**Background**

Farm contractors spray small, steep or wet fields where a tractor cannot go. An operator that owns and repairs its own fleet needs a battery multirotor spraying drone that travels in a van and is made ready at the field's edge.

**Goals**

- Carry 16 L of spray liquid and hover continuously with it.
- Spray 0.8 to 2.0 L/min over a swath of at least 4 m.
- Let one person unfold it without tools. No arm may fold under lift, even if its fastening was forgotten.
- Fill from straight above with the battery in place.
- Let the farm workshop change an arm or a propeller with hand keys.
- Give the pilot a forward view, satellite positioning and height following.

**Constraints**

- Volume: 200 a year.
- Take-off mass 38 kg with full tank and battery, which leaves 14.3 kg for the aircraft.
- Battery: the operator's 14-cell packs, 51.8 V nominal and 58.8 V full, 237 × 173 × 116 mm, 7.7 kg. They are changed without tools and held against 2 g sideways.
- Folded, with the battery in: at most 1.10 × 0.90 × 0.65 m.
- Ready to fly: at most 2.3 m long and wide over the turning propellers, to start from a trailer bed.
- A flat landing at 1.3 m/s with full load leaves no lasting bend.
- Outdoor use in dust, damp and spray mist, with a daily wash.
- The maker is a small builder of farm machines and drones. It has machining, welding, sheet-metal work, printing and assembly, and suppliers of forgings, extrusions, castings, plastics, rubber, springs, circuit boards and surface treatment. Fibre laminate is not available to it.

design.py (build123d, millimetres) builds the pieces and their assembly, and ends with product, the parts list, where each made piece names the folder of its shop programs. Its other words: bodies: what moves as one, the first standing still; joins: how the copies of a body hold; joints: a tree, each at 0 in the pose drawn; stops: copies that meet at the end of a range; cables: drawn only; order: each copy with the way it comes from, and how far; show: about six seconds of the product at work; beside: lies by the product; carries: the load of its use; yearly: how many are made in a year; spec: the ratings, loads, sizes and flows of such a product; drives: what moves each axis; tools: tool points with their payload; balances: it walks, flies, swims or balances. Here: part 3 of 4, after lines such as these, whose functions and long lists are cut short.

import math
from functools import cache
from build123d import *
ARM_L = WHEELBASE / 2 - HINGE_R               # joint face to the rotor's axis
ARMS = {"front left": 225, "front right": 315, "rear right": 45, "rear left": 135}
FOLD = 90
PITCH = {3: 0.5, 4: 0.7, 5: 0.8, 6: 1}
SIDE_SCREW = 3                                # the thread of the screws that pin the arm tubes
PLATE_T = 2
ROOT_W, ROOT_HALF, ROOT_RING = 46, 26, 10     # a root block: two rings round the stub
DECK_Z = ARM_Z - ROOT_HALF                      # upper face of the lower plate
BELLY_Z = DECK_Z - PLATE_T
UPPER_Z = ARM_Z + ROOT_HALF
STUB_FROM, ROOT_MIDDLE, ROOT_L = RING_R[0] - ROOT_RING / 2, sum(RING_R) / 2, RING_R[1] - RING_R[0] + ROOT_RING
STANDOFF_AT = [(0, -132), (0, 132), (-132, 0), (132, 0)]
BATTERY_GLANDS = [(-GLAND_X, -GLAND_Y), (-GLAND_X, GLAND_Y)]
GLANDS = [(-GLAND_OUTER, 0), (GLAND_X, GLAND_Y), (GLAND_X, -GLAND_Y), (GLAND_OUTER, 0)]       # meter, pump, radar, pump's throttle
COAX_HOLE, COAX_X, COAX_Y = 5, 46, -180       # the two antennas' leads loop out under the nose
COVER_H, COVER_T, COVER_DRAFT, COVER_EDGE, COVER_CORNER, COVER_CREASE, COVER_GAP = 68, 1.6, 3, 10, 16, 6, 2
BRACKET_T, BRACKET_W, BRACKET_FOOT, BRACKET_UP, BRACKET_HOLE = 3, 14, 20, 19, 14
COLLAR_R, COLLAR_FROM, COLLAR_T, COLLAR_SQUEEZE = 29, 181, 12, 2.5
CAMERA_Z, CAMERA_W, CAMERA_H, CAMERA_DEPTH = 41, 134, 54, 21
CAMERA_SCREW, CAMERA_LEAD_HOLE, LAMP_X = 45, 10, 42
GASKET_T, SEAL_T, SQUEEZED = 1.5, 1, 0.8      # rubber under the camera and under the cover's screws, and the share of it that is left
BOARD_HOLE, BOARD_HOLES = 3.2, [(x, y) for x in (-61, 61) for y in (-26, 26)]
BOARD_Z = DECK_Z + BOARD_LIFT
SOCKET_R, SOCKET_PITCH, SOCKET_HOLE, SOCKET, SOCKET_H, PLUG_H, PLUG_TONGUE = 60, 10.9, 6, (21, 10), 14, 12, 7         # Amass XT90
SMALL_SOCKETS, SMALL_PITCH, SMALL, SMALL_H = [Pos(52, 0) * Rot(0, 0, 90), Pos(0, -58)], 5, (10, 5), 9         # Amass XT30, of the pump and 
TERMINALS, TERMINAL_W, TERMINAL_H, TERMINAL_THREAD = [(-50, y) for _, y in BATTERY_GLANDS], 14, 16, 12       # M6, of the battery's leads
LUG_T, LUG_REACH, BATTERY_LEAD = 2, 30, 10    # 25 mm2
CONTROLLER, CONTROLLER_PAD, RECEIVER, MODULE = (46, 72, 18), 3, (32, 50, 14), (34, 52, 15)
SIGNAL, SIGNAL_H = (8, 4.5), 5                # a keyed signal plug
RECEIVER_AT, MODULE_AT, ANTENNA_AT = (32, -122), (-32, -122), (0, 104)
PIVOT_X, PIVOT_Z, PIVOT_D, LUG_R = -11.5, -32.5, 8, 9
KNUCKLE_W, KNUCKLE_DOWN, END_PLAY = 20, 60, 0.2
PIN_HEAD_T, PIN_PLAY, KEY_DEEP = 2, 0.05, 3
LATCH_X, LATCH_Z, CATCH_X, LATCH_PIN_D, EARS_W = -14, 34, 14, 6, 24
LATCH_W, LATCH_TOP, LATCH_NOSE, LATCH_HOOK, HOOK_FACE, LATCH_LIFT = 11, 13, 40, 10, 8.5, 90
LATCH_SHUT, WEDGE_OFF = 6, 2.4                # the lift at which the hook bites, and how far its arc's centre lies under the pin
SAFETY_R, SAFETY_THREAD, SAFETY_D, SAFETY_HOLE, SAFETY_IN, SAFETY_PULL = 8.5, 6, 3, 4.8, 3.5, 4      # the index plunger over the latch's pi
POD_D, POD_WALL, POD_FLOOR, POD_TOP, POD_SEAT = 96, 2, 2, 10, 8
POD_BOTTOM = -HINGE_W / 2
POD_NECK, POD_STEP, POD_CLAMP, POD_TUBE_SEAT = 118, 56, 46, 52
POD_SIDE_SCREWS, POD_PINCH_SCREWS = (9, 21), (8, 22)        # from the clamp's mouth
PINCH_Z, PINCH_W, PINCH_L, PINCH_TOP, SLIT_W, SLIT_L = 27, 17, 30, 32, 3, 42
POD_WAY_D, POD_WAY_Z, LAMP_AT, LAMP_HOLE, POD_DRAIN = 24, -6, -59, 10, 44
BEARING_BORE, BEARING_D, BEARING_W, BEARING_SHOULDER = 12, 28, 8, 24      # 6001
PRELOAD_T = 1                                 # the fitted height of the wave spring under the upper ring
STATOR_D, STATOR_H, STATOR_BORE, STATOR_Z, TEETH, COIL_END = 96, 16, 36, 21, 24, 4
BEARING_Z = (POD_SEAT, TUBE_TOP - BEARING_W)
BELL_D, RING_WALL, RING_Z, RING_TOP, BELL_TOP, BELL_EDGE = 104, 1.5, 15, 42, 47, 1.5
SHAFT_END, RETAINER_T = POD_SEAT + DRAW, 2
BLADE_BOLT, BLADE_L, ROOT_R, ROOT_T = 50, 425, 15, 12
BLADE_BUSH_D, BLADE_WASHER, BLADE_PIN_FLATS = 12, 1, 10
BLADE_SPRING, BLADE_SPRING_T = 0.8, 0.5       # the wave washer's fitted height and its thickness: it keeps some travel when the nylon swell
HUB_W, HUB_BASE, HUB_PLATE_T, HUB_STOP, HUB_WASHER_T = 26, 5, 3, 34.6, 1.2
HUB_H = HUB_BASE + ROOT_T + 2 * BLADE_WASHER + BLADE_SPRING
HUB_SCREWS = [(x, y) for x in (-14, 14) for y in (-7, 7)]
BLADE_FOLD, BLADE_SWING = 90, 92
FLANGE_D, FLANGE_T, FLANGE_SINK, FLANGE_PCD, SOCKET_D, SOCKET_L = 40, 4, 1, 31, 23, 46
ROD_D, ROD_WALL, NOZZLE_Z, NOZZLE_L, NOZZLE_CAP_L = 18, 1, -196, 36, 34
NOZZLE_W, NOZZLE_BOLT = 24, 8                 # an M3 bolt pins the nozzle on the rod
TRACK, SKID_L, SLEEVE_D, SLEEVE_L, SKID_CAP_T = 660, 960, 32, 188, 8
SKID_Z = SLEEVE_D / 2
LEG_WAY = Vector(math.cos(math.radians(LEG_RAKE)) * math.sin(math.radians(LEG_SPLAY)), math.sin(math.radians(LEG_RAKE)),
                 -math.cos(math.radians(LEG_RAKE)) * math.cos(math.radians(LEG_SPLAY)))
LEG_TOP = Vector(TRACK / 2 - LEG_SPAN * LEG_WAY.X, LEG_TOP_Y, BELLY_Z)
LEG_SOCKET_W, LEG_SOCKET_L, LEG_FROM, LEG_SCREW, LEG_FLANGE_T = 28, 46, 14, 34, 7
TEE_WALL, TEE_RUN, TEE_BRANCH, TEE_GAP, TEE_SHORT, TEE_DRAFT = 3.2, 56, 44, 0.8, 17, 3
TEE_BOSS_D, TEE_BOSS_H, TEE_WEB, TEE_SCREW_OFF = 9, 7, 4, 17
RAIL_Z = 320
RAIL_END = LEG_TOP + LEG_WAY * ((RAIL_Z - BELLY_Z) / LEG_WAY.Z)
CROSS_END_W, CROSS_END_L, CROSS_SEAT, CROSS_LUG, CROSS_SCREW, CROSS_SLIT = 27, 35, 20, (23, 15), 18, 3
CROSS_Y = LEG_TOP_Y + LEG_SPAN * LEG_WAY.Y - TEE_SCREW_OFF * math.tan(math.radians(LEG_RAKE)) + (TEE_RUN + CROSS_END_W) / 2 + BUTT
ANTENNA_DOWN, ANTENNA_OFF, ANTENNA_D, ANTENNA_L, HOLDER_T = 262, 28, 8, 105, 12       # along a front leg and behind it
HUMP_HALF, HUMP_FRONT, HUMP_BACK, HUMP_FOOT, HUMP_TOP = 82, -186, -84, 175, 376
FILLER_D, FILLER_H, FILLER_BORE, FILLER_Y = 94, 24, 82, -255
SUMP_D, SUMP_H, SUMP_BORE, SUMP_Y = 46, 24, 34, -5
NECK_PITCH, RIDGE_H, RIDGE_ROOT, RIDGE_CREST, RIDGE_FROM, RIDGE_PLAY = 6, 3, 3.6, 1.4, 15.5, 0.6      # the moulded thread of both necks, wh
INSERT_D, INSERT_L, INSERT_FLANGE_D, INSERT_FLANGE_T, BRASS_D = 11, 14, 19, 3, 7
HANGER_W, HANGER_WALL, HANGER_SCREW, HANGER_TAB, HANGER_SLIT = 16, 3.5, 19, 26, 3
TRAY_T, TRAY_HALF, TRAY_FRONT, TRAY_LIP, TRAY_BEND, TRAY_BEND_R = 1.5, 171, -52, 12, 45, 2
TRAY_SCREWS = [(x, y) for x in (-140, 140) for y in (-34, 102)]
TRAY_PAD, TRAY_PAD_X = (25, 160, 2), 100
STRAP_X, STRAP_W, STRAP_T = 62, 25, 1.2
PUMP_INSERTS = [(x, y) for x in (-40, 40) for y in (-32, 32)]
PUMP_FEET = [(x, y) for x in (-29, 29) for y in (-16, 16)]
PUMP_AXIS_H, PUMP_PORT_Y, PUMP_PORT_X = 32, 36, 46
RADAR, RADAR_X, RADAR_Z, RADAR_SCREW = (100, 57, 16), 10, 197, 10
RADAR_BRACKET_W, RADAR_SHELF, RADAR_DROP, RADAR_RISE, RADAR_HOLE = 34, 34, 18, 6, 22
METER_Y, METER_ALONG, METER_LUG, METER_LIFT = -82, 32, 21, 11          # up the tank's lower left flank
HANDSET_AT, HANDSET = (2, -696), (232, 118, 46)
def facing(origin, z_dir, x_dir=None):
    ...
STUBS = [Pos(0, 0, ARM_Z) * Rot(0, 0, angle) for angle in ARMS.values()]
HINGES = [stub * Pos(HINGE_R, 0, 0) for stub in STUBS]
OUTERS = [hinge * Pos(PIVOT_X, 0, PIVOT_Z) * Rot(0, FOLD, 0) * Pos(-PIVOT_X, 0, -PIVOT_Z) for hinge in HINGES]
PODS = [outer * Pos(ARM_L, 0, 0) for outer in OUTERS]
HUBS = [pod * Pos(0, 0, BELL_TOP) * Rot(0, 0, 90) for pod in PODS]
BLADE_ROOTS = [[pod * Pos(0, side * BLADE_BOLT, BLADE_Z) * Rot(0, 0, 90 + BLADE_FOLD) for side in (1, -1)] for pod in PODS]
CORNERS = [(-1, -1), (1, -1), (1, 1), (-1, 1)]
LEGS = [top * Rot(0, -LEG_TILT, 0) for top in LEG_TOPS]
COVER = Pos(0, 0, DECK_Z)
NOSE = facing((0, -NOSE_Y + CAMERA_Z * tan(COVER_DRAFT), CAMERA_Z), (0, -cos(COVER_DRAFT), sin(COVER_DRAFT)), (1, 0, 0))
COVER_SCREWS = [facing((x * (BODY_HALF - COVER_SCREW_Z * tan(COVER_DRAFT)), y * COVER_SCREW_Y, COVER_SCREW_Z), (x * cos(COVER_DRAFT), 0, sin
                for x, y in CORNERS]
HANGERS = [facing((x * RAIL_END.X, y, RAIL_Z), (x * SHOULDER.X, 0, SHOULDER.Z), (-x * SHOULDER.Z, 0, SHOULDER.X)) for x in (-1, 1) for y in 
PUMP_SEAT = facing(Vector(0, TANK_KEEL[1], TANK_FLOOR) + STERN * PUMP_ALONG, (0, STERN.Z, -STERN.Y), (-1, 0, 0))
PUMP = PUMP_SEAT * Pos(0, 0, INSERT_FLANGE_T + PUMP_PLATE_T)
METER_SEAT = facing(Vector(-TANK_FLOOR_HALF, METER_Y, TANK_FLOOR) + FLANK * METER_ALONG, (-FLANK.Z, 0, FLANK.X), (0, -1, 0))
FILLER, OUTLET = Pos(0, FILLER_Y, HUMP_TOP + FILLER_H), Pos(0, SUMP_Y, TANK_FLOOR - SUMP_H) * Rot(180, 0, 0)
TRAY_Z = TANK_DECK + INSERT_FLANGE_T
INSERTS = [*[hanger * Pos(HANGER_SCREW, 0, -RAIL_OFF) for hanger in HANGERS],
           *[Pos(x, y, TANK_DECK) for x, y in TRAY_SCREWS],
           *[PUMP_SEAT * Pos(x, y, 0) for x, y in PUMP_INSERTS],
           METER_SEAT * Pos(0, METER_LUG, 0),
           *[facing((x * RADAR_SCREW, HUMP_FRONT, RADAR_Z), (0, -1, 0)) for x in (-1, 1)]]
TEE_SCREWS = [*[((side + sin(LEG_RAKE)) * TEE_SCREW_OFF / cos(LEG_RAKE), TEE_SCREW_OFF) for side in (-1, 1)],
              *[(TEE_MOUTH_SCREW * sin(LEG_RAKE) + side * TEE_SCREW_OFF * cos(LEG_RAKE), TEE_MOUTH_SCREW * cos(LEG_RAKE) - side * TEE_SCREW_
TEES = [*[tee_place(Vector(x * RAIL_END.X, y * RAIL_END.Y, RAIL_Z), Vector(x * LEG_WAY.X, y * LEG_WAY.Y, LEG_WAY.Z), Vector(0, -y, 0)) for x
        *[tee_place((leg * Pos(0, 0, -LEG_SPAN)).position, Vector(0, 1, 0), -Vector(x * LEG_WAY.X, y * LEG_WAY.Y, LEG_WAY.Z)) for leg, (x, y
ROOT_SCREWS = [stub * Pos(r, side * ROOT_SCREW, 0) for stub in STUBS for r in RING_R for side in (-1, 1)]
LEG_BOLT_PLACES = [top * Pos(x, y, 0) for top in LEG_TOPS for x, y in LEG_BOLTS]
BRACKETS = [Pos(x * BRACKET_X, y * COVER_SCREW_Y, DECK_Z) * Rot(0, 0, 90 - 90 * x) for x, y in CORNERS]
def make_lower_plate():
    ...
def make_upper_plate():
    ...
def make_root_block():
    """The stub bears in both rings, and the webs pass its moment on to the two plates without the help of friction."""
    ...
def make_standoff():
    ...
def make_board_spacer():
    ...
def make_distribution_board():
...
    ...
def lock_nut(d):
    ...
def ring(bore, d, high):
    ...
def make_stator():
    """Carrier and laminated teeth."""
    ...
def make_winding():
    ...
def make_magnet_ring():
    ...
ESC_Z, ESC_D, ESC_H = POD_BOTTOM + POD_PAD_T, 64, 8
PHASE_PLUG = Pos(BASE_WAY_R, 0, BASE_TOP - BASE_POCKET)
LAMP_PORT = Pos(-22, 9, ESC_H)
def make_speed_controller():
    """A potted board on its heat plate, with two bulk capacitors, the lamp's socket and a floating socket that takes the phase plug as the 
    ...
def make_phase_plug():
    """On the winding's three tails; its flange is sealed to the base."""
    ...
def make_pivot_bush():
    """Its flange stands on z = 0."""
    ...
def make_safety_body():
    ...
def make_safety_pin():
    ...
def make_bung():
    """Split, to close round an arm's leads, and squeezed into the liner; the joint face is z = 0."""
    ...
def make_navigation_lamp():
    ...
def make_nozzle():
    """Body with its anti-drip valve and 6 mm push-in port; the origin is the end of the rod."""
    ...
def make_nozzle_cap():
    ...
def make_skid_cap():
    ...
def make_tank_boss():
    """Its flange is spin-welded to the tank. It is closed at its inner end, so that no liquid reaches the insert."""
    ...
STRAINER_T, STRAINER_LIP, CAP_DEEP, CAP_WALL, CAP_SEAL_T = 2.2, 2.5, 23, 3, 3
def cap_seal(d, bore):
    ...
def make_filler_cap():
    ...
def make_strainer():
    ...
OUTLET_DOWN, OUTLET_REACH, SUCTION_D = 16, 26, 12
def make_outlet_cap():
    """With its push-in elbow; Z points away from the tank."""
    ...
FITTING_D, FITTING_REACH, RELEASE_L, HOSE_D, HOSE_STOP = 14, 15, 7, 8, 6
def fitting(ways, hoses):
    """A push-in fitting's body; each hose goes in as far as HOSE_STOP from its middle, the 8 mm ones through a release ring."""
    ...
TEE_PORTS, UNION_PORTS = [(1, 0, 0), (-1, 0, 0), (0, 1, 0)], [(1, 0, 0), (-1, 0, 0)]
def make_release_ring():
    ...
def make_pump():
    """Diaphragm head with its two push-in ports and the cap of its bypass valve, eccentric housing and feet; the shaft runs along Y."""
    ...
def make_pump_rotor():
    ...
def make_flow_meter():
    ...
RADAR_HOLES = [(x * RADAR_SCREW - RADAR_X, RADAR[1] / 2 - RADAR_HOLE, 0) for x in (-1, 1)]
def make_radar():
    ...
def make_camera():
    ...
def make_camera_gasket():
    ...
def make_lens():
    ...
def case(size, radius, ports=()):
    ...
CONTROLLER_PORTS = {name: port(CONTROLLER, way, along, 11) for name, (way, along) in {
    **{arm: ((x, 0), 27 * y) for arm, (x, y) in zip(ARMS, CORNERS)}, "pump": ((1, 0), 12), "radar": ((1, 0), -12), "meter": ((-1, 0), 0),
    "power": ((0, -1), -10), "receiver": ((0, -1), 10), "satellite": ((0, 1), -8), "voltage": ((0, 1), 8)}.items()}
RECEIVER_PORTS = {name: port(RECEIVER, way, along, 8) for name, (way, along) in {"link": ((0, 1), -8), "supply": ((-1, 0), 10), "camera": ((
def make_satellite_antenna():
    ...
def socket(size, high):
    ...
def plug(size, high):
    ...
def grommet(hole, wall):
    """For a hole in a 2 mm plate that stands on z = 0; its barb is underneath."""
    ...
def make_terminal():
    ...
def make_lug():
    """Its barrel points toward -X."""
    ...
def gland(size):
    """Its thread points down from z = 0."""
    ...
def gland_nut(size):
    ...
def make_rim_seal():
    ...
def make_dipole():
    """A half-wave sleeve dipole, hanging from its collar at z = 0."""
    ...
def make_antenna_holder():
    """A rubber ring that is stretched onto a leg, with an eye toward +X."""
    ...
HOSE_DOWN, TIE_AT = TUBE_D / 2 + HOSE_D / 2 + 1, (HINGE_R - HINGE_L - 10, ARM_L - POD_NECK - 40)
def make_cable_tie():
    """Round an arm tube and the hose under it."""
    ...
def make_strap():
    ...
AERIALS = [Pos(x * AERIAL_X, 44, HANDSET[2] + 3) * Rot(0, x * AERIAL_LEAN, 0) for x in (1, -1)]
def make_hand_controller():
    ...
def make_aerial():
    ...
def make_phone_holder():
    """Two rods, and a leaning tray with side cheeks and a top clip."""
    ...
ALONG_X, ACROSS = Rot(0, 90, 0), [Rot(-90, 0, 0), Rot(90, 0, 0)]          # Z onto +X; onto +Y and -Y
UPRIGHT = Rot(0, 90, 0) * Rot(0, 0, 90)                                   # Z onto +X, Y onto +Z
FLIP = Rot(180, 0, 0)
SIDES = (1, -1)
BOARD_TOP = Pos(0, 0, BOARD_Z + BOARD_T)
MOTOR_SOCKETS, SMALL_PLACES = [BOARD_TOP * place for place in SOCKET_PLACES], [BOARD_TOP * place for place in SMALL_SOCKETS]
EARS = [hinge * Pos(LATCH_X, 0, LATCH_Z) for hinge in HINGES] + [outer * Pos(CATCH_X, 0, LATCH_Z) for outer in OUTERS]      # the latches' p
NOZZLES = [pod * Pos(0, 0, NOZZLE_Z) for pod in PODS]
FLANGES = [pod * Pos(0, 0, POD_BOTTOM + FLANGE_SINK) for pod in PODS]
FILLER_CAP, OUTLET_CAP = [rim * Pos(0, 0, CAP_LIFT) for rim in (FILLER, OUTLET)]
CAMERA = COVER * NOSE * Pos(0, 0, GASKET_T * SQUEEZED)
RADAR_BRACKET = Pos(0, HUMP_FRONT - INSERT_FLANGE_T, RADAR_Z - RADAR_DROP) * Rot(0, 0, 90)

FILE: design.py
RADAR_PLACE = Pos(RADAR_X, HUMP_FRONT - INSERT_FLANGE_T - RADAR[1] / 2, RADAR_Z - RADAR_DROP)
PUMP_ROTOR = PUMP * Pos(0, -12, PUMP_AXIS_H) * Rot(90, 0, 0)
METER = METER_SEAT * Pos(0, 0, INSERT_FLANGE_T)
HOSE_X, HOSE_Z = 192, 478                     # the hoses run aft outside the legs, clear of the battery's bay
HOSE_TEES = [Pos(-106, -186, 474) * Rot(0, 18, 0), Pos(106, -186, 474) * Rot(0, -18, 0), Pos(-HOSE_X, 45, HOSE_Z) * Rot(0, 0, 90) * Rot(-90, 0, 0)]
REDUCERS = [outer * Pos(ARM_L - 70, 0, -62) * Rot(0, 28, 0) for outer in OUTERS]
BATTERY_PLUG = Pos(-201, 0, 422) * Rot(0, 15, 0)
LUGS = [BOARD_TOP * Pos(x, y, TERMINAL_H) for x, y in TERMINALS]
CONTROLLER_AT = BOARD_TOP * Pos(0, 0, CONTROLLER_PAD)
SIGNAL_PLUGS = {**{name: CONTROLLER_AT * place for name, place in CONTROLLER_PORTS.items()},
                **{name: Pos(*RECEIVER_AT, DECK_Z) * place for name, place in RECEIVER_PORTS.items()}}
LAMP_PLUGS = [pod * Pos(0, 0, ESC_Z) * LAMP_PORT for pod in PODS]
BUSHES = [hinge * Pos(PIVOT_X, 0, PIVOT_Z) * side * Pos(0, 0, KNUCKLE_W / 2) for hinge in HINGES for side in ACROSS]
CROSS_ENDS = [Pos(x * TRACK / 2, CROSS_Y, SKID_Z) * Rot(0, 0, 90 - 90 * x) * ACROSS[1] for x in (-1, 1)]


def on_front_leg(side):
    """At the antenna's holder: Z up the leg, X behind it."""
    down = Vector(side * LEG_WAY.X, -LEG_WAY.Y, LEG_WAY.Z)
    return facing(Vector(side * LEG_TOP.X, -LEG_TOP.Y, BELLY_Z) + down * ANTENNA_DOWN, -down, Vector(0, 1, 0) - down * down.Y)


ANTENNA_HOLDERS = [on_front_leg(side) for side in (-1, 1)]
HANDSET_PLACE = Pos(*HANDSET_AT, 0)

if __name__ == "__main__":
    root_block, standoff, spacer, bracket, collar = make_root_block(), make_standoff(), make_board_spacer(), make_cover_bracket(), make_root_collar()
    stub, arm_tube_, fixed_half, folding_half, liner = make_stub(), make_arm_tube(), make_fixed_half(), make_folding_half(), make_liner()
    pivot_pin, latch, latch_pin, pod_, motor_base, bell, shaft = make_pivot_pin(), make_latch(), make_latch_pin(), make_pod(), make_motor_base(), make_bell(), make_shaft()
    stator, winding, magnet_ring, controller, lamp = make_stator(), make_winding(), make_magnet_ring(), make_speed_controller(), make_navigation_lamp()
    hub_, hub_plate, blade_pin, flange_, rod = make_hub(), make_hub_plate(), make_blade_pin(), make_nozzle_flange(), make_nozzle_rod()
    nozzle_, nozzle_cap, leg_socket, leg_, rail, skid = make_nozzle(), make_nozzle_cap(), make_leg_socket(), make_leg(), make_rail(), make_skid()
    tee_cap, tee_body, sleeve, skid_cap, bar_end = make_tee_cap(), make_tee_body(), make_skid_sleeve(), make_skid_cap(), make_cross_bar_end()
    hanger_, boss, strap, lens, aerial = make_hanger(), make_tank_boss(), make_strap(), make_lens(), make_aerial()
    dipole, holder, terminal, lug, signal_plug = make_dipole(), make_antenna_holder(), make_terminal(), make_lug(), plug(SIGNAL, SIGNAL_H)
    small_gland, small_nut, large_gland, large_nut, coax_grommet = gland(12), gland_nut(12), gland(16), gland_nut(16), grommet(COAX_HOLE, 1.2)
    pivot_bush, bung, safety_body, safety_pin, phase_plug = make_pivot_bush(), make_bung(), make_safety_body(), make_safety_pin(), make_phase_plug()
    blade_bush, blade_washer, blade_spring, hub_washer = make_blade_bush(), ring(PIVOT_D + 0.2, 24, BLADE_WASHER), ring(8.4, 16, BLADE_SPRING_T), ring(5.3, 15, HUB_WASHER_T)
    bearing_spring, tray_pad = ring(23, 27.6, PRELOAD_T), case(TRAY_PAD, 3)
    inner_ring, outer_ring, retainer = ring(BEARING_BORE, 17.1, BEARING_W), ring(17.7, BEARING_D, BEARING_W), ring(5.3, 15, RETAINER_T)
    sealing_washer, insert, bearing_spacer = ring(3, 7, SEAL_T), ring(5, BRASS_D, INSERT_L), make_bearing_spacer()
    hose_tee, reducer, release_ring, tie = fitting(TEE_PORTS, [HOSE_D] * 3), fitting(UNION_PORTS, [6, HOSE_D]), make_release_ring(), make_cable_tie()
    motor_socket, motor_plug, small_socket, small_plug = socket(SOCKET, SOCKET_H), plug(SOCKET, PLUG_H), socket(SMALL, SMALL_H), plug(SMALL, SMALL_H)
    cap, button = (lambda d, length: screw("ISO4762", d, length)), (lambda d, length: screw("ISO7380", d, length))

    assembly = Compound(children=[
        Pos(0, 0, BELLY_Z) * make_lower_plate(),  # Lower plate-1
        Pos(0, 0, UPPER_Z) * make_upper_plate(),  # Upper plate-1
        *[place * Pos(ROOT_MIDDLE, 0, 0) * root_block for place in STUBS],  # Root block
        *[place * Pos(ROOT_MIDDLE, 0, 0) * side * Pos(0, 0, ROOT_W / 2) * button(SIDE_SCREW, 5) for place in STUBS for side in ACROSS],  # Root screw
        *[place * end * Pos(0, 0, ROOT_HALF + PLATE_T) * button(4, 8) for end in (FLIP, Location()) for place in ROOT_SCREWS],  # Plate screw
        *[Pos(x, y, DECK_Z) * standoff for x, y in STANDOFF_AT],  # Standoff
        *[Pos(x, y, 0) * end * button(3, 10) for end in (Pos(0, 0, BELLY_Z) * FLIP, Pos(0, 0, UPPER_Z + PLATE_T)) for x, y in STANDOFF_AT],  # Standoff screw
        *[place * bracket for place in BRACKETS],  # Cover bracket
        *[place * Pos(-BRACKET_HOLE, 0, -PLATE_T) * FLIP * button(3, 5) for place in BRACKETS],  # Bracket screw
        COVER * make_rim_seal(),  # Rim seal-1
        COVER * make_cover(),  # Cover-1
        *[COVER * place * sealing_washer for place in COVER_SCREWS],  # Sealing washer
        *[COVER * place * Pos(0, 0, SEAL_T * SQUEEZED) * button(3, 6) for place in COVER_SCREWS],  # Cover screw
        *[place * Pos(COLLAR_FROM, 0, 0) * UPRIGHT * collar for place in STUBS],  # Root collar
        *[Pos(x, y, BELLY_Z) * FLIP * small_gland for x, y in GLANDS],  # Gland
        *[Pos(x, y, DECK_Z) * small_nut for x, y in GLANDS],  # Gland nut
        *[Pos(x, y, BELLY_Z) * FLIP * large_gland for x, y in BATTERY_GLANDS],  # Battery gland
        *[Pos(x, y, DECK_Z) * large_nut for x, y in BATTERY_GLANDS],  # Battery gland nut
        *[Pos(x * COAX_X, COAX_Y, BELLY_Z) * coax_grommet for x in SIDES],  # Small grommet
        *[place * holder for place in ANTENNA_HOLDERS],  # Antenna holder
        *[place * Pos(ANTENNA_OFF, 0, 0) * dipole for place in ANTENNA_HOLDERS],  # Receiver antenna
        CAMERA * FLIP * make_camera_gasket(),  # Camera gasket-1
        CAMERA * make_camera(),  # Camera-1
        CAMERA * Pos(0, 0, CAMERA_DEPTH - 3) * make_lens(),  # Camera lens-1
        *[CAMERA * Pos(x * LAMP_X, 0, CAMERA_DEPTH - 3) * lens for x in SIDES],  # Lamp

        *[COVER * NOSE * Pos(x * CAMERA_SCREW, 0, -COVER_T) * FLIP * button(3, 8) for x in SIDES],  # Camera screw
        Pos(0, 0, BOARD_Z) * make_distribution_board(),  # Distribution board-1
        *[Pos(x, y, DECK_Z) * spacer for x, y in BOARD_HOLES],  # Board spacer
        *[BOARD_TOP * Pos(x, y, 0) * button(3, 16) for x, y in BOARD_HOLES],  # Board screw
        *[Pos(x, y, BELLY_Z) * FLIP * lock_nut(3) for x, y in BOARD_HOLES],  # Board nut
        *[place * motor_socket for place in MOTOR_SOCKETS],  # Motor socket
        *[place * Pos(0, 0, SOCKET_H) * motor_plug for place in MOTOR_SOCKETS],  # Motor plug
        *[place * small_socket for place in SMALL_PLACES],  # Small socket
        *[place * Pos(0, 0, SMALL_H) * small_plug for place in SMALL_PLACES],  # Small plug
        *[BOARD_TOP * Pos(x, y, 0) * terminal for x, y in TERMINALS],  # Terminal
        *[place * lug for place in LUGS],  # Lug
        *[place * Pos(0, 0, LUG_T) * cap(6, 12) for place in LUGS],  # Terminal screw
        BOARD_TOP * case((CONTROLLER[0] - 4, CONTROLLER[1] - 4, CONTROLLER_PAD), 3),  # Damping pad-1
        CONTROLLER_AT * case(CONTROLLER, 4, CONTROLLER_PORTS.values()),  # Flight controller-1
        Pos(*RECEIVER_AT, DECK_Z) * case(RECEIVER, 3, RECEIVER_PORTS.values()),  # Receiver-1
        *[place * signal_plug for place in SIGNAL_PLUGS.values()],  # Signal plug
        Pos(*MODULE_AT, DECK_Z) * case(MODULE, 3),  # Power module-1
        Pos(*ANTENNA_AT, UPPER_Z + PLATE_T) * make_satellite_antenna(),  # Satellite antenna-1
        BATTERY_PLUG * socket((24, 50), 44),  # Battery plug-1
        *[place * Pos(STUB_FROM, 0, 0) * ALONG_X * stub for place in STUBS],  # Stub
        *[hinge * fixed_half for hinge in HINGES],  # Fixed half
        *[hinge * ALONG_X * liner for hinge in HINGES],  # Liner
        *[hinge * ALONG_X * bung for hinge in HINGES],  # Bung
        *[hinge * place * button(SIDE_SCREW, 5) for hinge in HINGES for place in HINGE_SCREWS[-1]],  # Stub screw
        *[ears_ * ACROSS[1] * Pos(0, 0, EARS_W / 2) * latch_pin for ears_ in EARS],  # Latch pin
        *[ears_ * ACROSS[0] * Pos(0, 0, EARS_W / 2) * button(4, 6) for ears_ in EARS],  # Latch screw
        *[hinge * SAFETY * safety_body for hinge in HINGES],  # Safety body
        *[hinge * SAFETY * safety_pin for hinge in HINGES],  # Safety pin
        *[hinge * Pos(LATCH_X, 0, LATCH_Z) * latch for hinge in HINGES],  # Latch
        *[place * pivot_bush for place in BUSHES],  # Pivot bush
        *[outer * folding_half for outer in OUTERS],  # Folding half
        *[outer * Pos(PIVOT_X, HINGE_HALF, PIVOT_Z) * ACROSS[0] * pivot_pin for outer in OUTERS],  # Pivot pin
        *[outer * Pos(PIVOT_X, -HINGE_HALF, PIVOT_Z) * ACROSS[1] * button(5, 10) for outer in OUTERS],  # Pivot screw
        *[outer * Pos(TUBE_AT, 0, 0) * ALONG_X * arm_tube_ for outer in OUTERS],  # Arm tube
        *[outer * Pos(TUBE_AT + x, 0, 0) * side * Pos(0, 0, HINGE_HALF) * button(SIDE_SCREW, 5) for outer in OUTERS for x in ARM_SCREWS for side in ACROSS],  # Arm screw
        *[pod * pod_ for pod in PODS],  # Pod
        *[pod * Pos(x - POD_NECK, -PINCH_W / 2, PINCH_Z) * ACROSS[1] * cap(4, 16) for pod in PODS for x in POD_PINCH_SCREWS],  # Pinch screw
        *[pod * Pos(0, 0, ESC_Z) * controller for pod in PODS],  # Speed controller
        *[pod * Pos(LAMP_AT, 0, POD_BOTTOM) * lamp for pod in PODS],  # Navigation lamp
        *[place * signal_plug for place in LAMP_PLUGS],  # Lamp plug
        *[pod * motor_base for pod in PODS],  # Motor base
        *[pod * PHASE_PLUG * phase_plug for pod in PODS],  # Phase plug
        *[pod * Pos(x, y, POD_BOTTOM + POD_SINK) * FLIP * cap(4, 30) for pod in PODS for x, y in POD_SCREWS],  # Motor screw
        *[pod * Pos(0, 0, STATOR_Z) * stator for pod in PODS],  # Stator
        *[pod * Pos(0, 0, STATOR_Z) * winding for pod in PODS],  # Winding
        *[pod * Pos(0, 0, z) * outer_ring for pod in PODS for z in BEARING_Z],  # Bearing outer ring
        *[pod * Pos(0, 0, z) * inner_ring for pod in PODS for z in BEARING_Z],  # Bearing inner ring
        *[pod * Pos(0, 0, POD_SEAT + BEARING_W) * bearing_spacer for pod in PODS],  # Bearing spacer
        *[pod * Pos(0, 0, BEARING_Z[1] - PRELOAD_T) * bearing_spring for pod in PODS],  # Bearing spring
        *[pod * shaft for pod in PODS],  # Shaft
        *[pod * bell for pod in PODS],  # Bell
        *[pod * Pos(0, 0, RING_Z) * magnet_ring for pod in PODS],  # Magnet ring
        *[pod * Pos(0, 0, POD_SEAT) * FLIP * retainer for pod in PODS],  # Retainer
        *[pod * Pos(0, 0, POD_SEAT - RETAINER_T) * FLIP * button(5, 12) for pod in PODS],  # Shaft screw
        *[hub * hub_ for hub in HUBS],  # Hub
        *[hub * Pos(0, 0, HUB_H) * hub_plate for hub in HUBS],  # Hub plate
        *[hub * Pos(x, y, HUB_H + HUB_PLATE_T) * button(4, 30) for hub in HUBS for x, y in HUB_SCREWS],  # Hub screw
        *[hub * Pos(x * BLADE_BOLT, 0, PIN_HEAD_T) * FLIP * blade_pin for hub in HUBS for x in SIDES],  # Blade pin
        *[hub * Pos(x * BLADE_BOLT, 0, HUB_H + HUB_PLATE_T) * hub_washer for hub in HUBS for x in SIDES],  # Hub washer
        *[hub * Pos(x * BLADE_BOLT, 0, HUB_H + HUB_PLATE_T + HUB_WASHER_T) * button(5, 10) for hub in HUBS for x in SIDES],  # Blade screw
        *[hub * Pos(x * BLADE_BOLT, 0, z) * blade_washer for hub in HUBS for x in SIDES for z in (HUB_BASE, HUB_H - BLADE_SPRING - BLADE_WASHER)],  # Blade washer
        *[hub * Pos(x * BLADE_BOLT, 0, HUB_H - (BLADE_SPRING + BLADE_SPRING_T) / 2) * blade_spring for hub in HUBS for x in SIDES],  # Blade spring
        *[root * blade_bush for roots in BLADE_ROOTS for root in roots],  # Blade bush
        *[root * make_blade_ccw() for roots in BLADE_ROOTS[0::2] for root in roots],  # Blade CCW
        *[root * make_blade_cw() for roots in BLADE_ROOTS[1::2] for root in roots],  # Blade CW
        *[flange * flange_ for flange in FLANGES],  # Nozzle flange
        *[flange * Pos(x, y, -FLANGE_T) * FLIP * cap(3, 10) for flange in FLANGES for x, y in FLANGE_SCREWS],  # Flange screw
        *[nozzle * rod for nozzle in NOZZLES],  # Nozzle rod
        *[nozzle * nozzle_ for nozzle in NOZZLES],  # Nozzle
        *[nozzle * Pos(0, 0, -NOZZLE_L) * nozzle_cap for nozzle in NOZZLES],  # Nozzle cap
        *[nozzle * Pos(0, NOZZLE_W / 2, NOZZLE_BOLT) * ACROSS[0] * button(3, 30) for nozzle in NOZZLES],  # Nozzle bolt
        *[nozzle * Pos(0, -NOZZLE_W / 2, NOZZLE_BOLT) * ACROSS[1] * lock_nut(3) for nozzle in NOZZLES],  # Nozzle nut
        *[place * reducer for place in REDUCERS],  # Reducer
        *[place * facing(Vector(way) * FITTING_REACH, way) * release_ring for place in REDUCERS for way in UNION_PORTS[1:]],  # Reducer ring
        *[place * UPRIGHT * tie for place in [s * Pos(TIE_AT[0], 0, 0) for s in STUBS] + [o * Pos(TIE_AT[1], 0, 0) for o in OUTERS]],  # Cable tie
        *[leg * leg_socket for leg in LEGS],  # Leg socket
        *[place * Pos(0, 0, PLATE_T) * button(4, 8) for place in LEG_BOLT_PLACES],  # Socket screw
        *[leg * Pos(0, 0, -LEG_FROM - LEG_L) * leg_ for leg in LEGS],  # Leg
        *[leg * Pos(0, 0, -LEG_SCREW) * ACROSS[(x * y + 1) // 2] * Pos(0, 0, LEG_SOCKET_W / 2) * button(4, 35) for leg, (x, y) in zip(LEGS, CORNERS)],  # Leg bolt
        *[leg * Pos(0, 0, -LEG_SCREW) * ACROSS[(1 - x * y) // 2] * Pos(0, 0, LEG_SOCKET_W / 2) * lock_nut(4) for leg, (x, y) in zip(LEGS, CORNERS)],  # Leg nut
        *[tee * tee_body for tee in TEES],  # Tee body
        *[tee * tee_cap for tee in TEES],  # Tee cap
        *[tee * Pos(x, y, TEE_GAP / 2 + TEE_BOSS_H) * button(4, 14) for tee in TEES for x, y in TEE_SCREWS],  # Tee screw
        *[Pos(x * RAIL_END.X, -RAIL_L / 2, RAIL_Z) * ACROSS[0] * rail for x in (-1, 1)],  # Rail
        *[Pos(x * TRACK / 2, -SKID_TUBE_L / 2, SKID_Z) * ACROSS[0] * skid for x in (-1, 1)],  # Skid
        *[Pos(x * TRACK / 2, y * SKID_TUBE_L / 2, SKID_Z) * Rot(90 * y, 0, 0) * sleeve for x, y in CORNERS],  # Skid sleeve
        *[Pos(x * TRACK / 2, y * SKID_TUBE_L / 2, SKID_Z) * Rot(-90 * y, 0, 0) * skid_cap for x, y in CORNERS],  # Skid cap
        Pos(-CROSS_L / 2, CROSS_Y, SKID_Z) * ALONG_X * make_cross_bar(),  # Cross bar-1
        *[place * bar_end for place in CROSS_ENDS],  # Cross bar end
        *[place * Pos(CROSS_SCREW, CROSS_LUG[1] / 2, 0) * ACROSS[0] * cap(4, 16) for place in CROSS_ENDS],  # Cross bar screw
        Pos(0, 0, 0) * make_tank(),  # Tank-1
        *[place * boss for place in INSERTS],  # Tank boss
        *[place * Pos(0, 0, INSERT_FLANGE_T - INSERT_L) * insert for place in INSERTS],  # Tank insert
        *[hanger * hanger_ for hanger in HANGERS],  # Hanger
        *[hanger * Pos(HANGER_SCREW, 0, HANGER_HEAD) * cap(5, 40) for hanger in HANGERS],  # Hanger screw
        FILLER * make_strainer(),  # Strainer-1
        FILLER_CAP * FLIP * cap_seal(FILLER_D, FILLER_BORE + 2 * STRAINER_LIP + 1),  # Filler seal-1
        FILLER_CAP * make_filler_cap(),  # Filler cap-1
        OUTLET_CAP * FLIP * cap_seal(SUMP_D, SUMP_BORE),  # Outlet seal-1
        OUTLET_CAP * make_outlet_cap(),  # Outlet cap-1
        OUTLET_CAP * Pos(OUTLET_REACH, 0, OUTLET_DOWN) * ALONG_X * ring(SUCTION_D, 20, 5),  # Outlet ring-1
        Pos(0, 0, TRAY_Z) * make_battery_tray(),  # Battery tray-1
        *[Pos(x, y, TRAY_Z + TRAY_T) * button(5, 10) for x, y in TRAY_SCREWS],  # Tray screw
        *[Pos(x * STRAP_X, 0, TRAY_Z) * strap for x in SIDES],  # Strap
        *[Pos(x * TRAY_PAD_X, TRAY_MIDDLE, TRAY_Z + TRAY_T) * tray_pad for x in SIDES],  # Tray pad
        PUMP_SEAT * Pos(0, 0, INSERT_FLANGE_T) * make_pump_bracket(),  # Pump bracket-1
        *[PUMP * Pos(x, y, 0) * button(5, 12) for x, y in PUMP_INSERTS],  # Pump bracket screw
        PUMP * make_pump(),  # Pump-1
        PUMP_ROTOR * make_pump_rotor(),  # Pump rotor-1
        *[PUMP * Pos(x, y, 3) * cap(3, 6) for x, y in PUMP_FEET],  # Pump screw
        METER * make_flow_meter(),  # Flow meter-1
        METER * Pos(0, METER_LUG, 3) * button(5, 12),  # Meter screw-1
        *[place * hose_tee for place in HOSE_TEES],  # Hose tee
        *[place * facing(Vector(way) * FITTING_REACH, way) * release_ring for place in HOSE_TEES for way in TEE_PORTS],  # Tee ring
        RADAR_BRACKET * make_radar_bracket(),  # Radar bracket-1
        *[place * Pos(0, 0, INSERT_FLANGE_T + BRACKET_T) * button(5, 10) for place in INSERTS[-2:]],  # Radar bracket screw
        RADAR_PLACE * make_radar(),  # Radar-1
        *[RADAR_BRACKET * Pos(-RADAR_HOLE, y * RADAR_SCREW, BRACKET_T) * button(3, 8) for y in SIDES],  # Radar screw
        HANDSET_PLACE * make_hand_controller(),  # Hand controller-1
        *[HANDSET_PLACE * place * aerial for place in AERIALS],  # Aerial
        HANDSET_PLACE * Pos(0, 8, HANDSET[2] - 4) * make_phone_holder(),  # Phone holder-1
    ])


# ======================================================================== Product
BLACK, PAINT, DARK, BRIGHT, BLUE = "#1a1a1c anodised aluminium", "#1a1a1c paint", "#1c1c1e plastic", "stainless steel", "#2446c4 plastic"
CRIMSON, ALUMINIUM, STAINLESS = "#8e2426 anodised aluminium", "aluminium 6061-T6", "stainless steel 420"      # the steel as bar that is sold quenched and tempered
SPRINGY = "aluminium 7075-T6"
NAMES, FOUR = list(ARMS), range(len(ARMS))


def made(name, material, finish, **more):
    return {name: {"folder": name.lower().replace(" ", "_"), "material": material, "finish": finish, **more}}


def bought(name, what, finish, material=None, grams=None, **more):
    return {name: {"bought": what, "finish": finish, **({"material": material} if material else {}), **({"grams": grams} if grams else {}), **more}}


def thread(d, start, end):
    return {"male": False, "d": d, "pitch": PITCH[d], "from": list(start), "to": list(end)}


def of(name, k, each=1):
    """The copies of a piece that belong to the k-th of several like places."""
    return [f"{name}-{k * each + i + 1}" for i in range(each)]


def one(name, k=0):
    return f"{name}-{k + 1}"


def at(frame, x=0, y=0, z=0):
    return [round(v, 3) for v in (frame * Pos(x, y, z)).position]


def way(frame, x=0, y=0, z=0):
    return [round(v, 6) for v in ((frame * Pos(x, y, z)).position - frame.position).normalized()]


def blade_copy(k, i):
    return one("Blade CW" if k % 2 else "Blade CCW", k // 2 * 2 + i)


WORLD = Location()
PIECES = {
    **made("Lower plate", SPRINGY, BLACK), **made("Upper plate", ALUMINIUM, BLACK), **made("Root block", ALUMINIUM, BLACK),
    **made("Standoff", ALUMINIUM, CRIMSON), **made("Board spacer", "acetal (POM)", DARK), **made("Cover bracket", "aluminium 5052-H32", "aluminium"),
    **made("Cover", "ASA", "#f2f2ee plastic"), **made("Distribution board", "FR4", "black"),
    **made("Root collar", "foam", "black rubber"),      # closed-cell EPDM sponge
    **made("Stub", ALUMINIUM, BLACK), **made("Arm tube", ALUMINIUM, BLACK), **made("Fixed half", ALUMINIUM, BLACK), **made("Folding half", ALUMINIUM, BLACK),
    **made("Liner", ALUMINIUM, CRIMSON), **made("Latch", ALUMINIUM, BLACK), **made("Pivot pin", STAINLESS, BRIGHT), **made("Latch pin", STAINLESS, BRIGHT),
    **made("Pod", ALUMINIUM, BLACK), **made("Motor base", ALUMINIUM, BLACK), **made("Bell", ALUMINIUM, BLACK), **made("Shaft", STAINLESS, BRIGHT),
    **made("Bearing spacer", ALUMINIUM, "aluminium"),
    **made("Hub", ALUMINIUM, BLACK), **made("Hub plate", ALUMINIUM, BLACK), **made("Blade pin", STAINLESS, BRIGHT),
    **made("Blade CCW", "PA6-GF30", "#232326 plastic"), **made("Blade CW", "PA6-GF30", "#232326 plastic"),
    **made("Nozzle flange", ALUMINIUM, BLACK), **made("Nozzle rod", ALUMINIUM, BLACK),
    **made("Leg socket", ALUMINIUM, BLACK), **made("Leg", SPRINGY, BLACK), **made("Rail", ALUMINIUM, BLACK), **made("Skid", SPRINGY, BLACK),
    **made("Tee body", "aluminium A380", PAINT), **made("Tee cap", "aluminium A380", PAINT), **made("Skid sleeve", "foam", "#38383a foam"),
    **made("Cross bar", ALUMINIUM, BLACK), **made("Cross bar end", ALUMINIUM, BLACK), **made("Hanger", ALUMINIUM, BLACK),
    **made("Tank", "HDPE", "#eeeee4 plastic"),      # a natural, UV-stabilised grade, through which the level shows
    **made("Battery tray", "aluminium 5052-H32", BLACK), **made("Pump bracket", "aluminium 5052-H32", "aluminium"), **made("Radar bracket", "aluminium 5052-H32", BLACK),
    **{name: {"bought": size, "finish": BRIGHT} for name, size in {
        "Root screw": "ISO7380 M3x5", "Stub screw": "ISO7380 M3x5", "Arm screw": "ISO7380 M3x5", "Pivot screw": "ISO7380 M5x10", "Shaft screw": "ISO7380 M5x12", "Blade screw": "ISO7380 M5x10",
        "Leg bolt": "ISO7380 M4x35", "Leg nut": "ISO10511 M4", "Plate screw": "ISO7380 M4x8", "Standoff screw": "ISO7380 M3x10",
        "Bracket screw": "ISO7380 M3x5", "Cover screw": "ISO7380 M3x6", "Camera screw": "ISO7380 M3x8", "Board screw": "ISO7380 M3x16", "Board nut": "ISO10511 M3",
        "Socket screw": "ISO7380 M4x8", "Pump bracket screw": "ISO7380 M5x12", "Pump screw": "ISO4762 M3x6", "Meter screw": "ISO7380 M5x12",
        "Latch screw": "ISO7380 M4x6", "Blade spring": "DIN137 M8", "Terminal screw": "ISO4762 M6x12",
        "Bearing outer ring": "BEARING 6001", "Bearing inner ring": "BEARING 6001"}.items()},      # the bearings are sealed, with C3 clearance
    **{name: {"bought": size, "finish": "#26262a stainless steel"} for name, size in {
        "Pinch screw": "ISO4762 M4x16", "Motor screw": "ISO4762 M4x30", "Hub screw": "ISO7380 M4x30", "Flange screw": "ISO4762 M3x10", "Tee screw": "ISO7380 M4x14",
        "Hanger screw": "ISO4762 M5x40", "Tray screw": "ISO7380 M5x10", "Radar bracket screw": "ISO7380 M5x10", "Radar screw": "ISO7380 M3x8",
        "Nozzle bolt": "ISO7380 M3x30", "Nozzle nut": "ISO10511 M3", "Cross bar screw": "ISO4762 M4x16"}.items()},
    **bought("Retainer", "heavy washer DIN 7349 M5", BRIGHT, "stainless steel 304"),
    **bought("Bearing spring", "wave spring for a 28 mm bearing seat, 2.5 mm free, 60 N at 1 mm", BRIGHT, "stainless spring steel 301", 1),
    **bought("Pivot bush", "PTFE-lined flanged bush ISO 3547, 8 x 10 x 9.5", "bronze", "phosphor bronze"),
    **bought("Safety body", "sprung index plunger M6, 3 mm pin, 4 mm stroke", "#26262a stainless steel", "stainless steel 303",
             threads=[{**thread(SAFETY_THREAD, (0, 0, 0), (0, 0, -SAFETY_THREAD)), "male": True}]),
    **bought("Safety pin", "sprung index plunger M6, 3 mm pin, 4 mm stroke", DARK, "stainless steel 303", 2),
    **bought("Bung", "split three-way cable grommet for a 30 mm bore", "black rubber", "rubber EPDM"),
    **bought("Blade bush", "bronze bush 8 x 12 x 12", "bronze", "phosphor bronze"),
    **bought("Hub washer", "large washer DIN 9021 M5", "#26262a stainless steel", "stainless steel 304"),
    **bought("Blade washer", "acetal thrust washer 8 x 24 x 1", DARK, "acetal (POM)"),
    **bought("Stator", "frameless outrunner motor 9616, 100 rpm/V, 52 V, 80 A peak", "steel", "steel", 250),
    **bought("Winding", "frameless outrunner motor 9616, 100 rpm/V, 52 V, 80 A peak", "copper", "copper", 130),
    **bought("Magnet ring", "frameless outrunner motor 9616, 100 rpm/V, 52 V, 80 A peak", PAINT, "steel", 150),
    **bought("Speed controller", "potted field-oriented speed controller 14S, 80 A, 120 A peak", DARK, "plastic", 85),
    **bought("Navigation lamp", "sealed LED navigation lamp 5 V 1 W", "#d9d9d2 plastic", "PC", 10),
    **bought("Nozzle", "spray nozzle body, 10 bar, with screen and anti-drip valve", DARK, "PP", 34,
             threads=[{"male": True, "d": 18, "pitch": 1.5, "from": [0, 0, -NOZZLE_L], "to": [0, 0, -NOZZLE_L - 10]}]),
    **bought("Nozzle cap", "nozzle cap with hollow-cone tip ISO 01, 0.5 L/min at 4.8 bar, 10 bar at most", "#12905e plastic", "PP", 9,
             threads=[{"male": False, "d": 18, "pitch": 1.5, "from": [0, 0, 0], "to": [0, 0, -10]}]),
    **bought("Reducer", "push-in reducer 8 to 6 mm, 10 bar", DARK, "PBT-GF30", 5), **bought("Reducer ring", "push-in reducer 8 to 6 mm, 10 bar", BLUE, "acetal (POM)", 1),
    **bought("Hose tee", "push-in tee 8 mm, 10 bar", DARK, "PBT-GF30", 9), **bought("Tee ring", "push-in tee 8 mm, 10 bar", BLUE, "acetal (POM)", 1),
    **bought("Cable tie", "cable tie 4 x 200", DARK, "PA6", 1, flexible=True),
    **bought("Gland", "GLAND M12", DARK, "PA6"), **bought("Battery gland", "GLAND M16", DARK, "PA6"),
    **bought("Gland nut", "gland lock nut M12 x 1.5", DARK, "PA6", threads=[{"male": False, "d": 12, "pitch": 1.5, "from": [0, 0, 0], "to": [0, 0, 5]}]),
    **bought("Battery gland nut", "gland lock nut M16 x 1.5", DARK, "PA6", threads=[{"male": False, "d": 16, "pitch": 1.5, "from": [0, 0, 0], "to": [0, 0, 5]}]),
    **bought("Rim seal", "self-adhesive closed-cell foam tape 4 x 3", "black foam", "foam"),
    **bought("Phase plug", "sealed three-pole motor plug with 4 mm contacts, 60 A, 120 A peak", DARK, "PA6", 8),
    **bought("Small grommet", "rubber grommet for a 5 mm hole", "black rubber", "rubber EPDM"),
    **bought("Receiver antenna", "sleeve dipole antenna 2.4 GHz with its coaxial lead and plug", DARK, "TPE", 8),
    **bought("Antenna holder", "rubber antenna holder for a 22 mm tube", "black rubber", "rubber EPDM"),
    **bought("Skid cap", "ribbed rubber tube plug 22 mm", "black rubber", "rubber EPDM"),
    **bought("Tank boss", "closed polyethylene spin-weld boss with moulded-in M5 brass insert", "#eeeee4 plastic", "HDPE"),
    **bought("Tank insert", "closed polyethylene spin-weld boss with moulded-in M5 brass insert", "brass", "brass C360", threads=[thread(5, (0, 0, INSERT_L), (0, 0, 0))]),
    **bought("Filler cap", "vented tank cap for a 94 mm neck, with seal", "#f2f2ee plastic", "PP"),
    **bought("Filler seal", "vented tank cap for a 94 mm neck, with seal", "black rubber", "rubber EPDM"),
    **bought("Strainer", "filler strainer basket 82 mm", "#f2f2ee plastic", "PP"),
    **bought("Outlet cap", "tank outlet cap for a 46 mm neck, with screen and 12 mm push-in elbow", DARK, "PP"),
    **bought("Outlet seal", "tank outlet cap for a 46 mm neck, with screen and 12 mm push-in elbow", "black rubber", "rubber EPDM"),
    **bought("Outlet ring", "tank outlet cap for a 46 mm neck, with screen and 12 mm push-in elbow", BLUE, "acetal (POM)"),
    **bought("Pump", "diaphragm pump with brushless motor 52 V 60 W, 5 L/min, 10 bar, with its bypass relief valve set to 8 bar", DARK, "plastic", 280),
    **bought("Pump rotor", "diaphragm pump with brushless motor 52 V 60 W, 5 L/min, 10 bar, with its bypass relief valve set to 8 bar", BLACK, "aluminium", 70),
    **bought("Flow meter", "pulse flow meter 0.2 to 6 L/min, 5 V", "#f2f2ee plastic", "acetal (POM)", 25),
    **bought("Strap", "hook-and-loop cinch strap 25 x 750", "black fabric", "fabric", 22, flexible=True),
    **bought("Tray pad", "self-adhesive non-slip rubber strip 25 x 2", "black rubber", "rubber EPDM"),
    **bought("Radar", "terrain radar 24 GHz, 5 V 1.5 W", DARK, "plastic", 85, threads=[thread(3, hole, (*hole[:2], -9)) for hole in RADAR_HOLES]),
    **bought("Camera", "FPV camera with two LED lamps, 12 V 5 W", DARK, "plastic", 95, threads=[thread(3, (x * CAMERA_SCREW, 0, 0), (x * CAMERA_SCREW, 0, 9)) for x in SIDES]),
    **bought("Camera gasket", "FPV camera with two LED lamps, 12 V 5 W", "black rubber", "rubber EPDM"),
    **bought("Sealing washer", "EPDM sealing washer M3", "black rubber", "rubber EPDM"),
    **bought("Camera lens", "FPV camera with two LED lamps, 12 V 5 W", "#101418 plastic", "glass", 1),
    **bought("Lamp", "FPV camera with two LED lamps, 12 V 5 W", "#f6e8a4 plastic", "PC", 1),
    **bought("Flight controller", "spraying flight controller with inertial unit and barometer, 5 V 4 W", "#303034 paint", "aluminium", 85),
    **bought("Damping pad", "self-adhesive damping pad 3 mm", "grey foam", "foam"),
    **bought("Receiver", "radio and video receiver 2.4 GHz, 12 V 2 W", DARK, "plastic", 20),
    **bought("Power module", "fused power module 14S to 5 V and 12 V, 3 A", "#303034 paint", "aluminium", 40),
    **bought("Satellite antenna", "satellite receiver with compass, 5 V 0.5 W", DARK, "plastic", 35),
    **bought("Motor socket", "Amass XT90 board socket", "#e8b818 plastic", "PA6", 7), **bought("Motor plug", "Amass XT90 cable plug", "#e8b818 plastic", "PA6", 7),
    **bought("Small socket", "Amass XT30 board socket", "#e8b818 plastic", "PA6", 1), **bought("Small plug", "Amass XT30 cable plug", "#e8b818 plastic", "PA6", 1),
    **bought("Battery plug", "anti-spark battery plug with 12 mm contacts, 250 A, 350 A peak", DARK, "PA6", 90),
    **bought("Terminal", "board power terminal M6, 25 pins, 250 A, 350 A peak", "brass", "brass C360", threads=[thread(6, (0, 0, TERMINAL_H), (0, 0, TERMINAL_H - TERMINAL_THREAD))]),
    **bought("Lug", "crimp lug for 25 mm2, M6", "copper", "copper", 10),
    **bought("Signal plug", "keyed locking signal plug, 1.25 mm pitch", "#f2f2ee plastic", "PA6"), **bought("Lamp plug", "keyed locking signal plug, 1.25 mm pitch, sealed", DARK, "PA6"),
    **bought("Hand controller", "hand controller 2.4 GHz with its own battery, aerials and phone holder", DARK, "plastic", 520),
    **bought("Aerial", "hand controller 2.4 GHz with its own battery, aerials and phone holder", DARK, "plastic", 12),
    **bought("Phone holder", "hand controller 2.4 GHz with its own battery, aerials and phone holder", "#3c3e3c plastic", "plastic", 90),
}

BODIES = {"frame": ["Lower plate-1"], "pump rotor": ["Pump rotor-1"], "filler cap": ["Filler seal-1", "Filler cap-1"], "outlet cap": ["Outlet seal-1", "Outlet cap-1", "Outlet ring-1"]}
JOINTS = [{"name": "pump", "type": "hinge", "on": "frame", "moves": "pump rotor", "at": at(PUMP_ROTOR), "axis": way(PUMP_ROTOR, z=1)},
          *[{"name": cap, "type": "screw", "on": "frame", "moves": cap, "at": at(rim), "axis": way(rim, z=1), "pitch": NECK_PITCH, "range": [0, 360 * CAP_DEEP / NECK_PITCH],
             "comes_out": True, "holds_by": [BODIES[cap][0], "Tank-1"]} for cap, rim in (("filler cap", FILLER), ("outlet cap", OUTLET))]]
DRIVES = [{"joint": "pump", "by": ["Pump-1", "Pump rotor-1"], "rated": 0.16, "peak": 0.35, "speed": 21000}]
STOPS = []

# Every screw in a metal thread without a lock nut is set with threadlocker.
JOINS = [
    *[[copy, "Lower plate-1", "snap"] for copy in of("Small grommet", 0, 2)], ["Rim seal-1", "Lower plate-1", "glue"],
    *[[copy, "Distribution board-1", "solder"] for copy in of("Motor socket", 0, 4) + of("Small socket", 0, 2) + of("Terminal", 0, 2)],
    *[[one(f"{kind} plug", i), one(f"{kind} socket", i), "press"] for kind, count in (("Motor", 4), ("Small", 2)) for i in range(count)],      # sprung contacts hold the plugs
    *[[one("Signal plug", i), "Flight controller-1" if name in CONTROLLER_PORTS else "Receiver-1", "press"] for i, name in enumerate(SIGNAL_PLUGS)],
    *[[one("Antenna holder", i), one(other, i), "press"] for i in range(2) for other in ("Leg", "Receiver antenna")],
    ["Damping pad-1", "Distribution board-1", "glue"], ["Flight controller-1", "Damping pad-1", "glue"], ["Receiver-1", "Lower plate-1", "glue"],
    ["Power module-1", "Lower plate-1", "glue"], ["Satellite antenna-1", "Upper plate-1", "glue"],
    *[[one("Cross bar end", i), other, how] for i in range(2) for other, how in (("Cross bar-1", "glue"), (one("Skid", i), "clamp"))],
    *[[one("Hanger", i), one("Rail", i // 2), "clamp"] for i in range(4)],
    *[[one("Tank boss", i), "Tank-1", "weld"] for i in range(len(INSERTS))],
    *[[one("Strap", i), "Battery tray-1", "tie"] for i in range(2)],      # closed by hook and loop
    *[[one("Tray pad", i), "Battery tray-1", "glue"] for i in range(2)],
    *[[copy, one("Hose tee", i), "press"] for i in range(len(HOSE_TEES)) for copy in of("Tee ring", i, 3)],      # release rings are captive and slide a little, here and in the reducers
]
for k, (name, hinge, pod, (x, y)) in enumerate(zip(NAMES, HINGES, PODS, CORNERS)):
    side = (x + 1) // 2
    BODIES[f"{name} safety"], BODIES[f"{name} latch"] = of("Safety pin", k), of("Latch", k)
    BODIES[f"{name} arm"] = [copy for piece, each in {
        "Folding half": 1, "Pivot pin": 1, "Pivot screw": 1, "Arm tube": 1, "Arm screw": 6, "Pod": 1, "Pinch screw": 2, "Speed controller": 1,
        "Navigation lamp": 1, "Lamp plug": 1, "Motor base": 1, "Phase plug": 1, "Motor screw": 4, "Stator": 1, "Winding": 1, "Bearing outer ring": 2, "Bearing spring": 1,
        "Nozzle flange": 1, "Flange screw": 4, "Nozzle rod": 1, "Nozzle": 1, "Nozzle cap": 1, "Nozzle bolt": 1, "Nozzle nut": 1,
        "Reducer": 1, "Reducer ring": 1}.items() for copy in of(piece, k, each)] + [one(piece, k + 4) for piece in ("Cable tie", "Latch pin", "Latch screw")]
    BODIES[f"{name} rotor"] = [copy for piece, each in {
        "Bell": 1, "Magnet ring": 1, "Shaft": 1, "Bearing inner ring": 2, "Bearing spacer": 1, "Retainer": 1, "Shaft screw": 1, "Hub": 1, "Hub plate": 1, "Hub screw": 4, "Blade pin": 2,
        "Blade screw": 2, "Hub washer": 2, "Blade washer": 4, "Blade spring": 2}.items() for copy in of(piece, k, each)]
    pulled, raised = {f"{name} safety": SAFETY_PULL}, {f"{name} fold": FOLD, f"{name} latch": LATCH_SHUT}
    JOINTS += [
        {"name": f"{name} safety", "type": "slide", "on": "frame", "moves": f"{name} safety", "at": at(hinge * SAFETY), "axis": way(hinge, y=1),
         "range": [0, SAFETY_PULL], "holds_by": [one("Safety body", k), one("Safety pin", k)]},      # the plunger's own spring pushes it in
        {"name": f"{name} latch", "type": "hinge", "on": "frame", "moves": f"{name} latch", "at": at(hinge, LATCH_X, 0, LATCH_Z), "axis": way(hinge, y=-1),
         "range": [0, LATCH_LIFT], "after": pulled, "holds_by": [one("Safety pin", k), one("Latch", k)]},
        {"name": f"{name} fold", "type": "hinge", "on": "frame", "moves": f"{name} arm", "at": at(hinge, PIVOT_X, 0, PIVOT_Z), "axis": way(hinge, y=-1),
         "range": [0, FOLD], "after": {**pulled, f"{name} latch": LATCH_LIFT}, "holds_by": "hand"},      # folded it hangs by its weight, raised the latch holds it
        {"name": f"{name} rotor", "type": "hinge", "on": f"{name} arm", "moves": f"{name} rotor", "at": at(pod), "axis": way(pod, z=1), "after": raised}]
    DRIVES.append({"joint": f"{name} rotor", "by": [one("Stator", k), one("Magnet ring", k)], "rated": 3.8, "peak": 7.6, "speed": 27000})
    STOPS += [{"joint": f"{name} fold", "at": FOLD, "between": [one("Folding half", k), one("Liner", k)]},
              {"joint": f"{name} fold", "at": 0, "between": [one("Folding half", k), one("Fixed half", k)]},
              *[{"joint": f"{name} latch", "at": end, "between": [one("Latch", k), one("Fixed half", k)]} for end in (0, LATCH_LIFT)]]
    for i, root in enumerate(BLADE_ROOTS[k]):
        ends = [BLADE_FOLD - BLADE_SWING, BLADE_FOLD + BLADE_SWING]
        BODIES[f"{name} blade {i + 1}"] = [blade_copy(k, i), one("Blade bush", 2 * k + i)]
        JOINTS.append({"name": f"{name} blade {i + 1}", "type": "hinge", "on": f"{name} rotor", "moves": f"{name} blade {i + 1}", "at": at(root), "axis": way(root, z=2 * i - 1),
                       "range": ends, "after": raised, "holds_by": [one("Blade washer", 4 * k + 2 * i + 1), blade_copy(k, i)]})      # the wave washer sets the friction
        JOINS.append([blade_copy(k, i), one("Blade bush", 2 * k + i), "overmould"])
        STOPS += [{"joint": f"{name} blade {i + 1}", "at": end, "between": [blade_copy(k, i), one("Hub", k)]} for end in ends]
    JOINS += [
        [one("Root block", k), one("Stub", k), "glue"], [one("Root collar", k), one("Stub", k), "glue"], [one("Fixed half", k), one("Stub", k), "glue"], [one("Liner", k), one("Fixed half", k), "glue"],
        [one("Folding half", k), one("Arm tube", k), "glue"], [one("Pod", k), one("Arm tube", k), "clamp"],
        [one("Speed controller", k), one("Pod", k), "glue"], [one("Navigation lamp", k), one("Pod", k), "glue"], [one("Stator", k), one("Motor base", k), "glue"],
        *[[copy, one("Fixed half", k), "press"] for copy in of("Pivot bush", k, 2)], [one("Bung", k), one("Liner", k), "press"],
        [one("Bearing outer ring", 2 * k), one("Motor base", k), "press"], [one("Shaft", k), one("Bell", k), "press"], [one("Magnet ring", k), one("Bell", k), "glue"],
        [one("Phase plug", k), one("Motor base", k), "glue"], [one("Lamp plug", k), one("Speed controller", k), "press"],
        [one("Shaft screw", k), one("Shaft", k), "glue"], *[[one("Blade screw", 2 * k + i), one("Blade pin", 2 * k + i), "glue"] for i in range(2)],      # medium threadlocker, undone cold
        [one("Nozzle rod", k), one("Nozzle flange", k), "glue"], [one("Reducer ring", k), one("Reducer", k), "press"],
        [one("Cable tie", k), one("Stub", k), "tie"], [one("Cable tie", k + 4), one("Arm tube", k), "tie"],
        [one("Leg", k), one("Leg socket", k), "glue"], [one("Skid sleeve", k), one("Skid", side), "press"], [one("Skid cap", k), one("Skid", side), "press"],
        *[[one(half, tee), held, "clamp"] for half in ("Tee body", "Tee cap") for tee, other in ((k, "Rail"), (k + 4, "Skid")) for held in (one("Leg", k), one(other, side))]]


def put(copies, frame=None, x=0, y=0, z=0, travel=30):
    step = {"put": [copies] if isinstance(copies, str) else copies}
    return {**step, "from": way(frame, x, y, z), "travel": travel} if frame else step


def every(name, count):
    return of(name, 0, count)


def tee_steps(first, second, run):
    """One tee's body takes the tube; the other's body and both caps close round it."""
    return [put(one("Tee body", first), TEES[first], z=-1), put(run, TEES[first], z=1, travel=40), put(one("Tee body", second), TEES[second], z=-1),
            *[step for i in (first, second) for step in (put(one("Tee cap", i), TEES[i], z=1), put(of("Tee screw", i, len(TEE_SCREWS)), TEES[i], z=1, travel=16))]]


def stub_steps(k):
    hinge = HINGES[k]
    return [put(one("Fixed half", k)), *[put(one("Pivot bush", 2 * k + i), BUSHES[2 * k + i], z=1, travel=12) for i in range(2)],
            put(one("Liner", k), hinge, x=1), put(one("Stub", k), hinge, x=-1, travel=60),
            *[put(copy, hinge * place, z=1, travel=10) for copy, place in zip(of("Stub screw", k, 2), HINGE_SCREWS[-1])],
            put(one("Latch", k), hinge, z=1), put(one("Latch pin", k), hinge, y=-1), put(one("Latch screw", k), hinge, y=1, travel=10),
            put([one("Safety body", k), one("Safety pin", k)], hinge, y=1, travel=14),
            put(one("Root collar", k), hinge, x=-1, travel=110), put(one("Root block", k), hinge, x=-1, travel=80),
            *[put(copy, hinge, y=side, travel=10) for copy, side in zip(of("Root screw", k, 2), SIDES)]]


def arm_steps(k):
    pod, screws = PODS[k], of("Arm screw", k, 6)
    rotor = [put(one("Bell", k)), put(one("Shaft", k), pod, z=1, travel=45), put(one("Magnet ring", k), pod, z=-1)]
    lower, upper = [put([one("Bearing outer ring", 2 * k + i), one("Bearing inner ring", 2 * k + i)], pod, z=z, travel=12) for i, z in enumerate((-1, 1))]
    motor = [put(one("Motor base", k)), lower, put([one("Bearing spacer", k), one("Bearing spring", k)], pod, z=1), upper,
             put(one("Phase plug", k), pod, z=1), put([one("Stator", k), one("Winding", k)], pod, z=1),
             {"group": f"rotor {k + 1}", "steps": rotor}, put(f"@rotor {k + 1}", pod, z=1, travel=45),
             put(one("Retainer", k), pod, z=-1, travel=10), put(one("Shaft screw", k), pod, z=-1, travel=15)]
    return [put(one("Arm tube", k)), put(one("Folding half", k), pod, x=-1, travel=60), put(one("Latch pin", k + 4), pod, y=-1),
            put(one("Latch screw", k + 4), pod, y=1, travel=10), put(one("Pod", k), pod, x=1, travel=60),
            put(screws[0::2], pod, y=1, travel=10), put(screws[1::2], pod, y=-1, travel=10), put(of("Pinch screw", k, 2), pod, y=-1, travel=20),
            put(one("Speed controller", k), pod, z=1, travel=40), put(one("Navigation lamp", k), pod, z=-1), put(one("Lamp plug", k), pod, z=1, travel=20),
            {"group": f"motor {k + 1}", "steps": motor}, put(f"@motor {k + 1}", pod, z=1), put(of("Motor screw", k, 4), pod, z=-1, travel=40),
            put(one("Nozzle flange", k), pod, z=-1), put(of("Flange screw", k, 4), pod, z=-1, travel=14), put(one("Nozzle rod", k), pod, z=-1, travel=45),
            put(one("Nozzle", k), pod, z=-1), put(one("Nozzle bolt", k), pod, y=1, travel=34), put(one("Nozzle nut", k), pod, y=-1, travel=10),
            put(one("Nozzle cap", k), pod, z=-1, travel=14), put([one("Reducer", k), one("Reducer ring", k)], pod, z=-1)]


def propeller_steps(k):
    pod, washers = PODS[k], of("Blade washer", k, 4)
    return [put(one("Hub", k)), put(of("Blade pin", k, 2), pod, z=-1, travel=20), put(washers[0::2], pod, z=1, travel=20),
            *[step for i in range(2) for step in ({"group": f"blade {2 * k + i + 1}", "steps": [put(one("Blade bush", 2 * k + i)), put(blade_copy(k, i), pod, z=1)]},
                                                  put(f"@blade {2 * k + i + 1}", pod, z=1))],
            put(washers[1::2], pod, z=1, travel=10), put(of("Blade spring", k, 2), pod, z=1, travel=10), put(one("Hub plate", k), pod, z=1),
            put(of("Hub washer", k, 2), pod, z=1, travel=10), put(of("Blade screw", k, 2), pod, z=1, travel=14)]


def signal_plugs(*names):
    return [put(one("Signal plug", i), place, z=1, travel=PLUG_TONGUE + 1) for i, (name, place) in enumerate(SIGNAL_PLUGS.items()) if name in names]
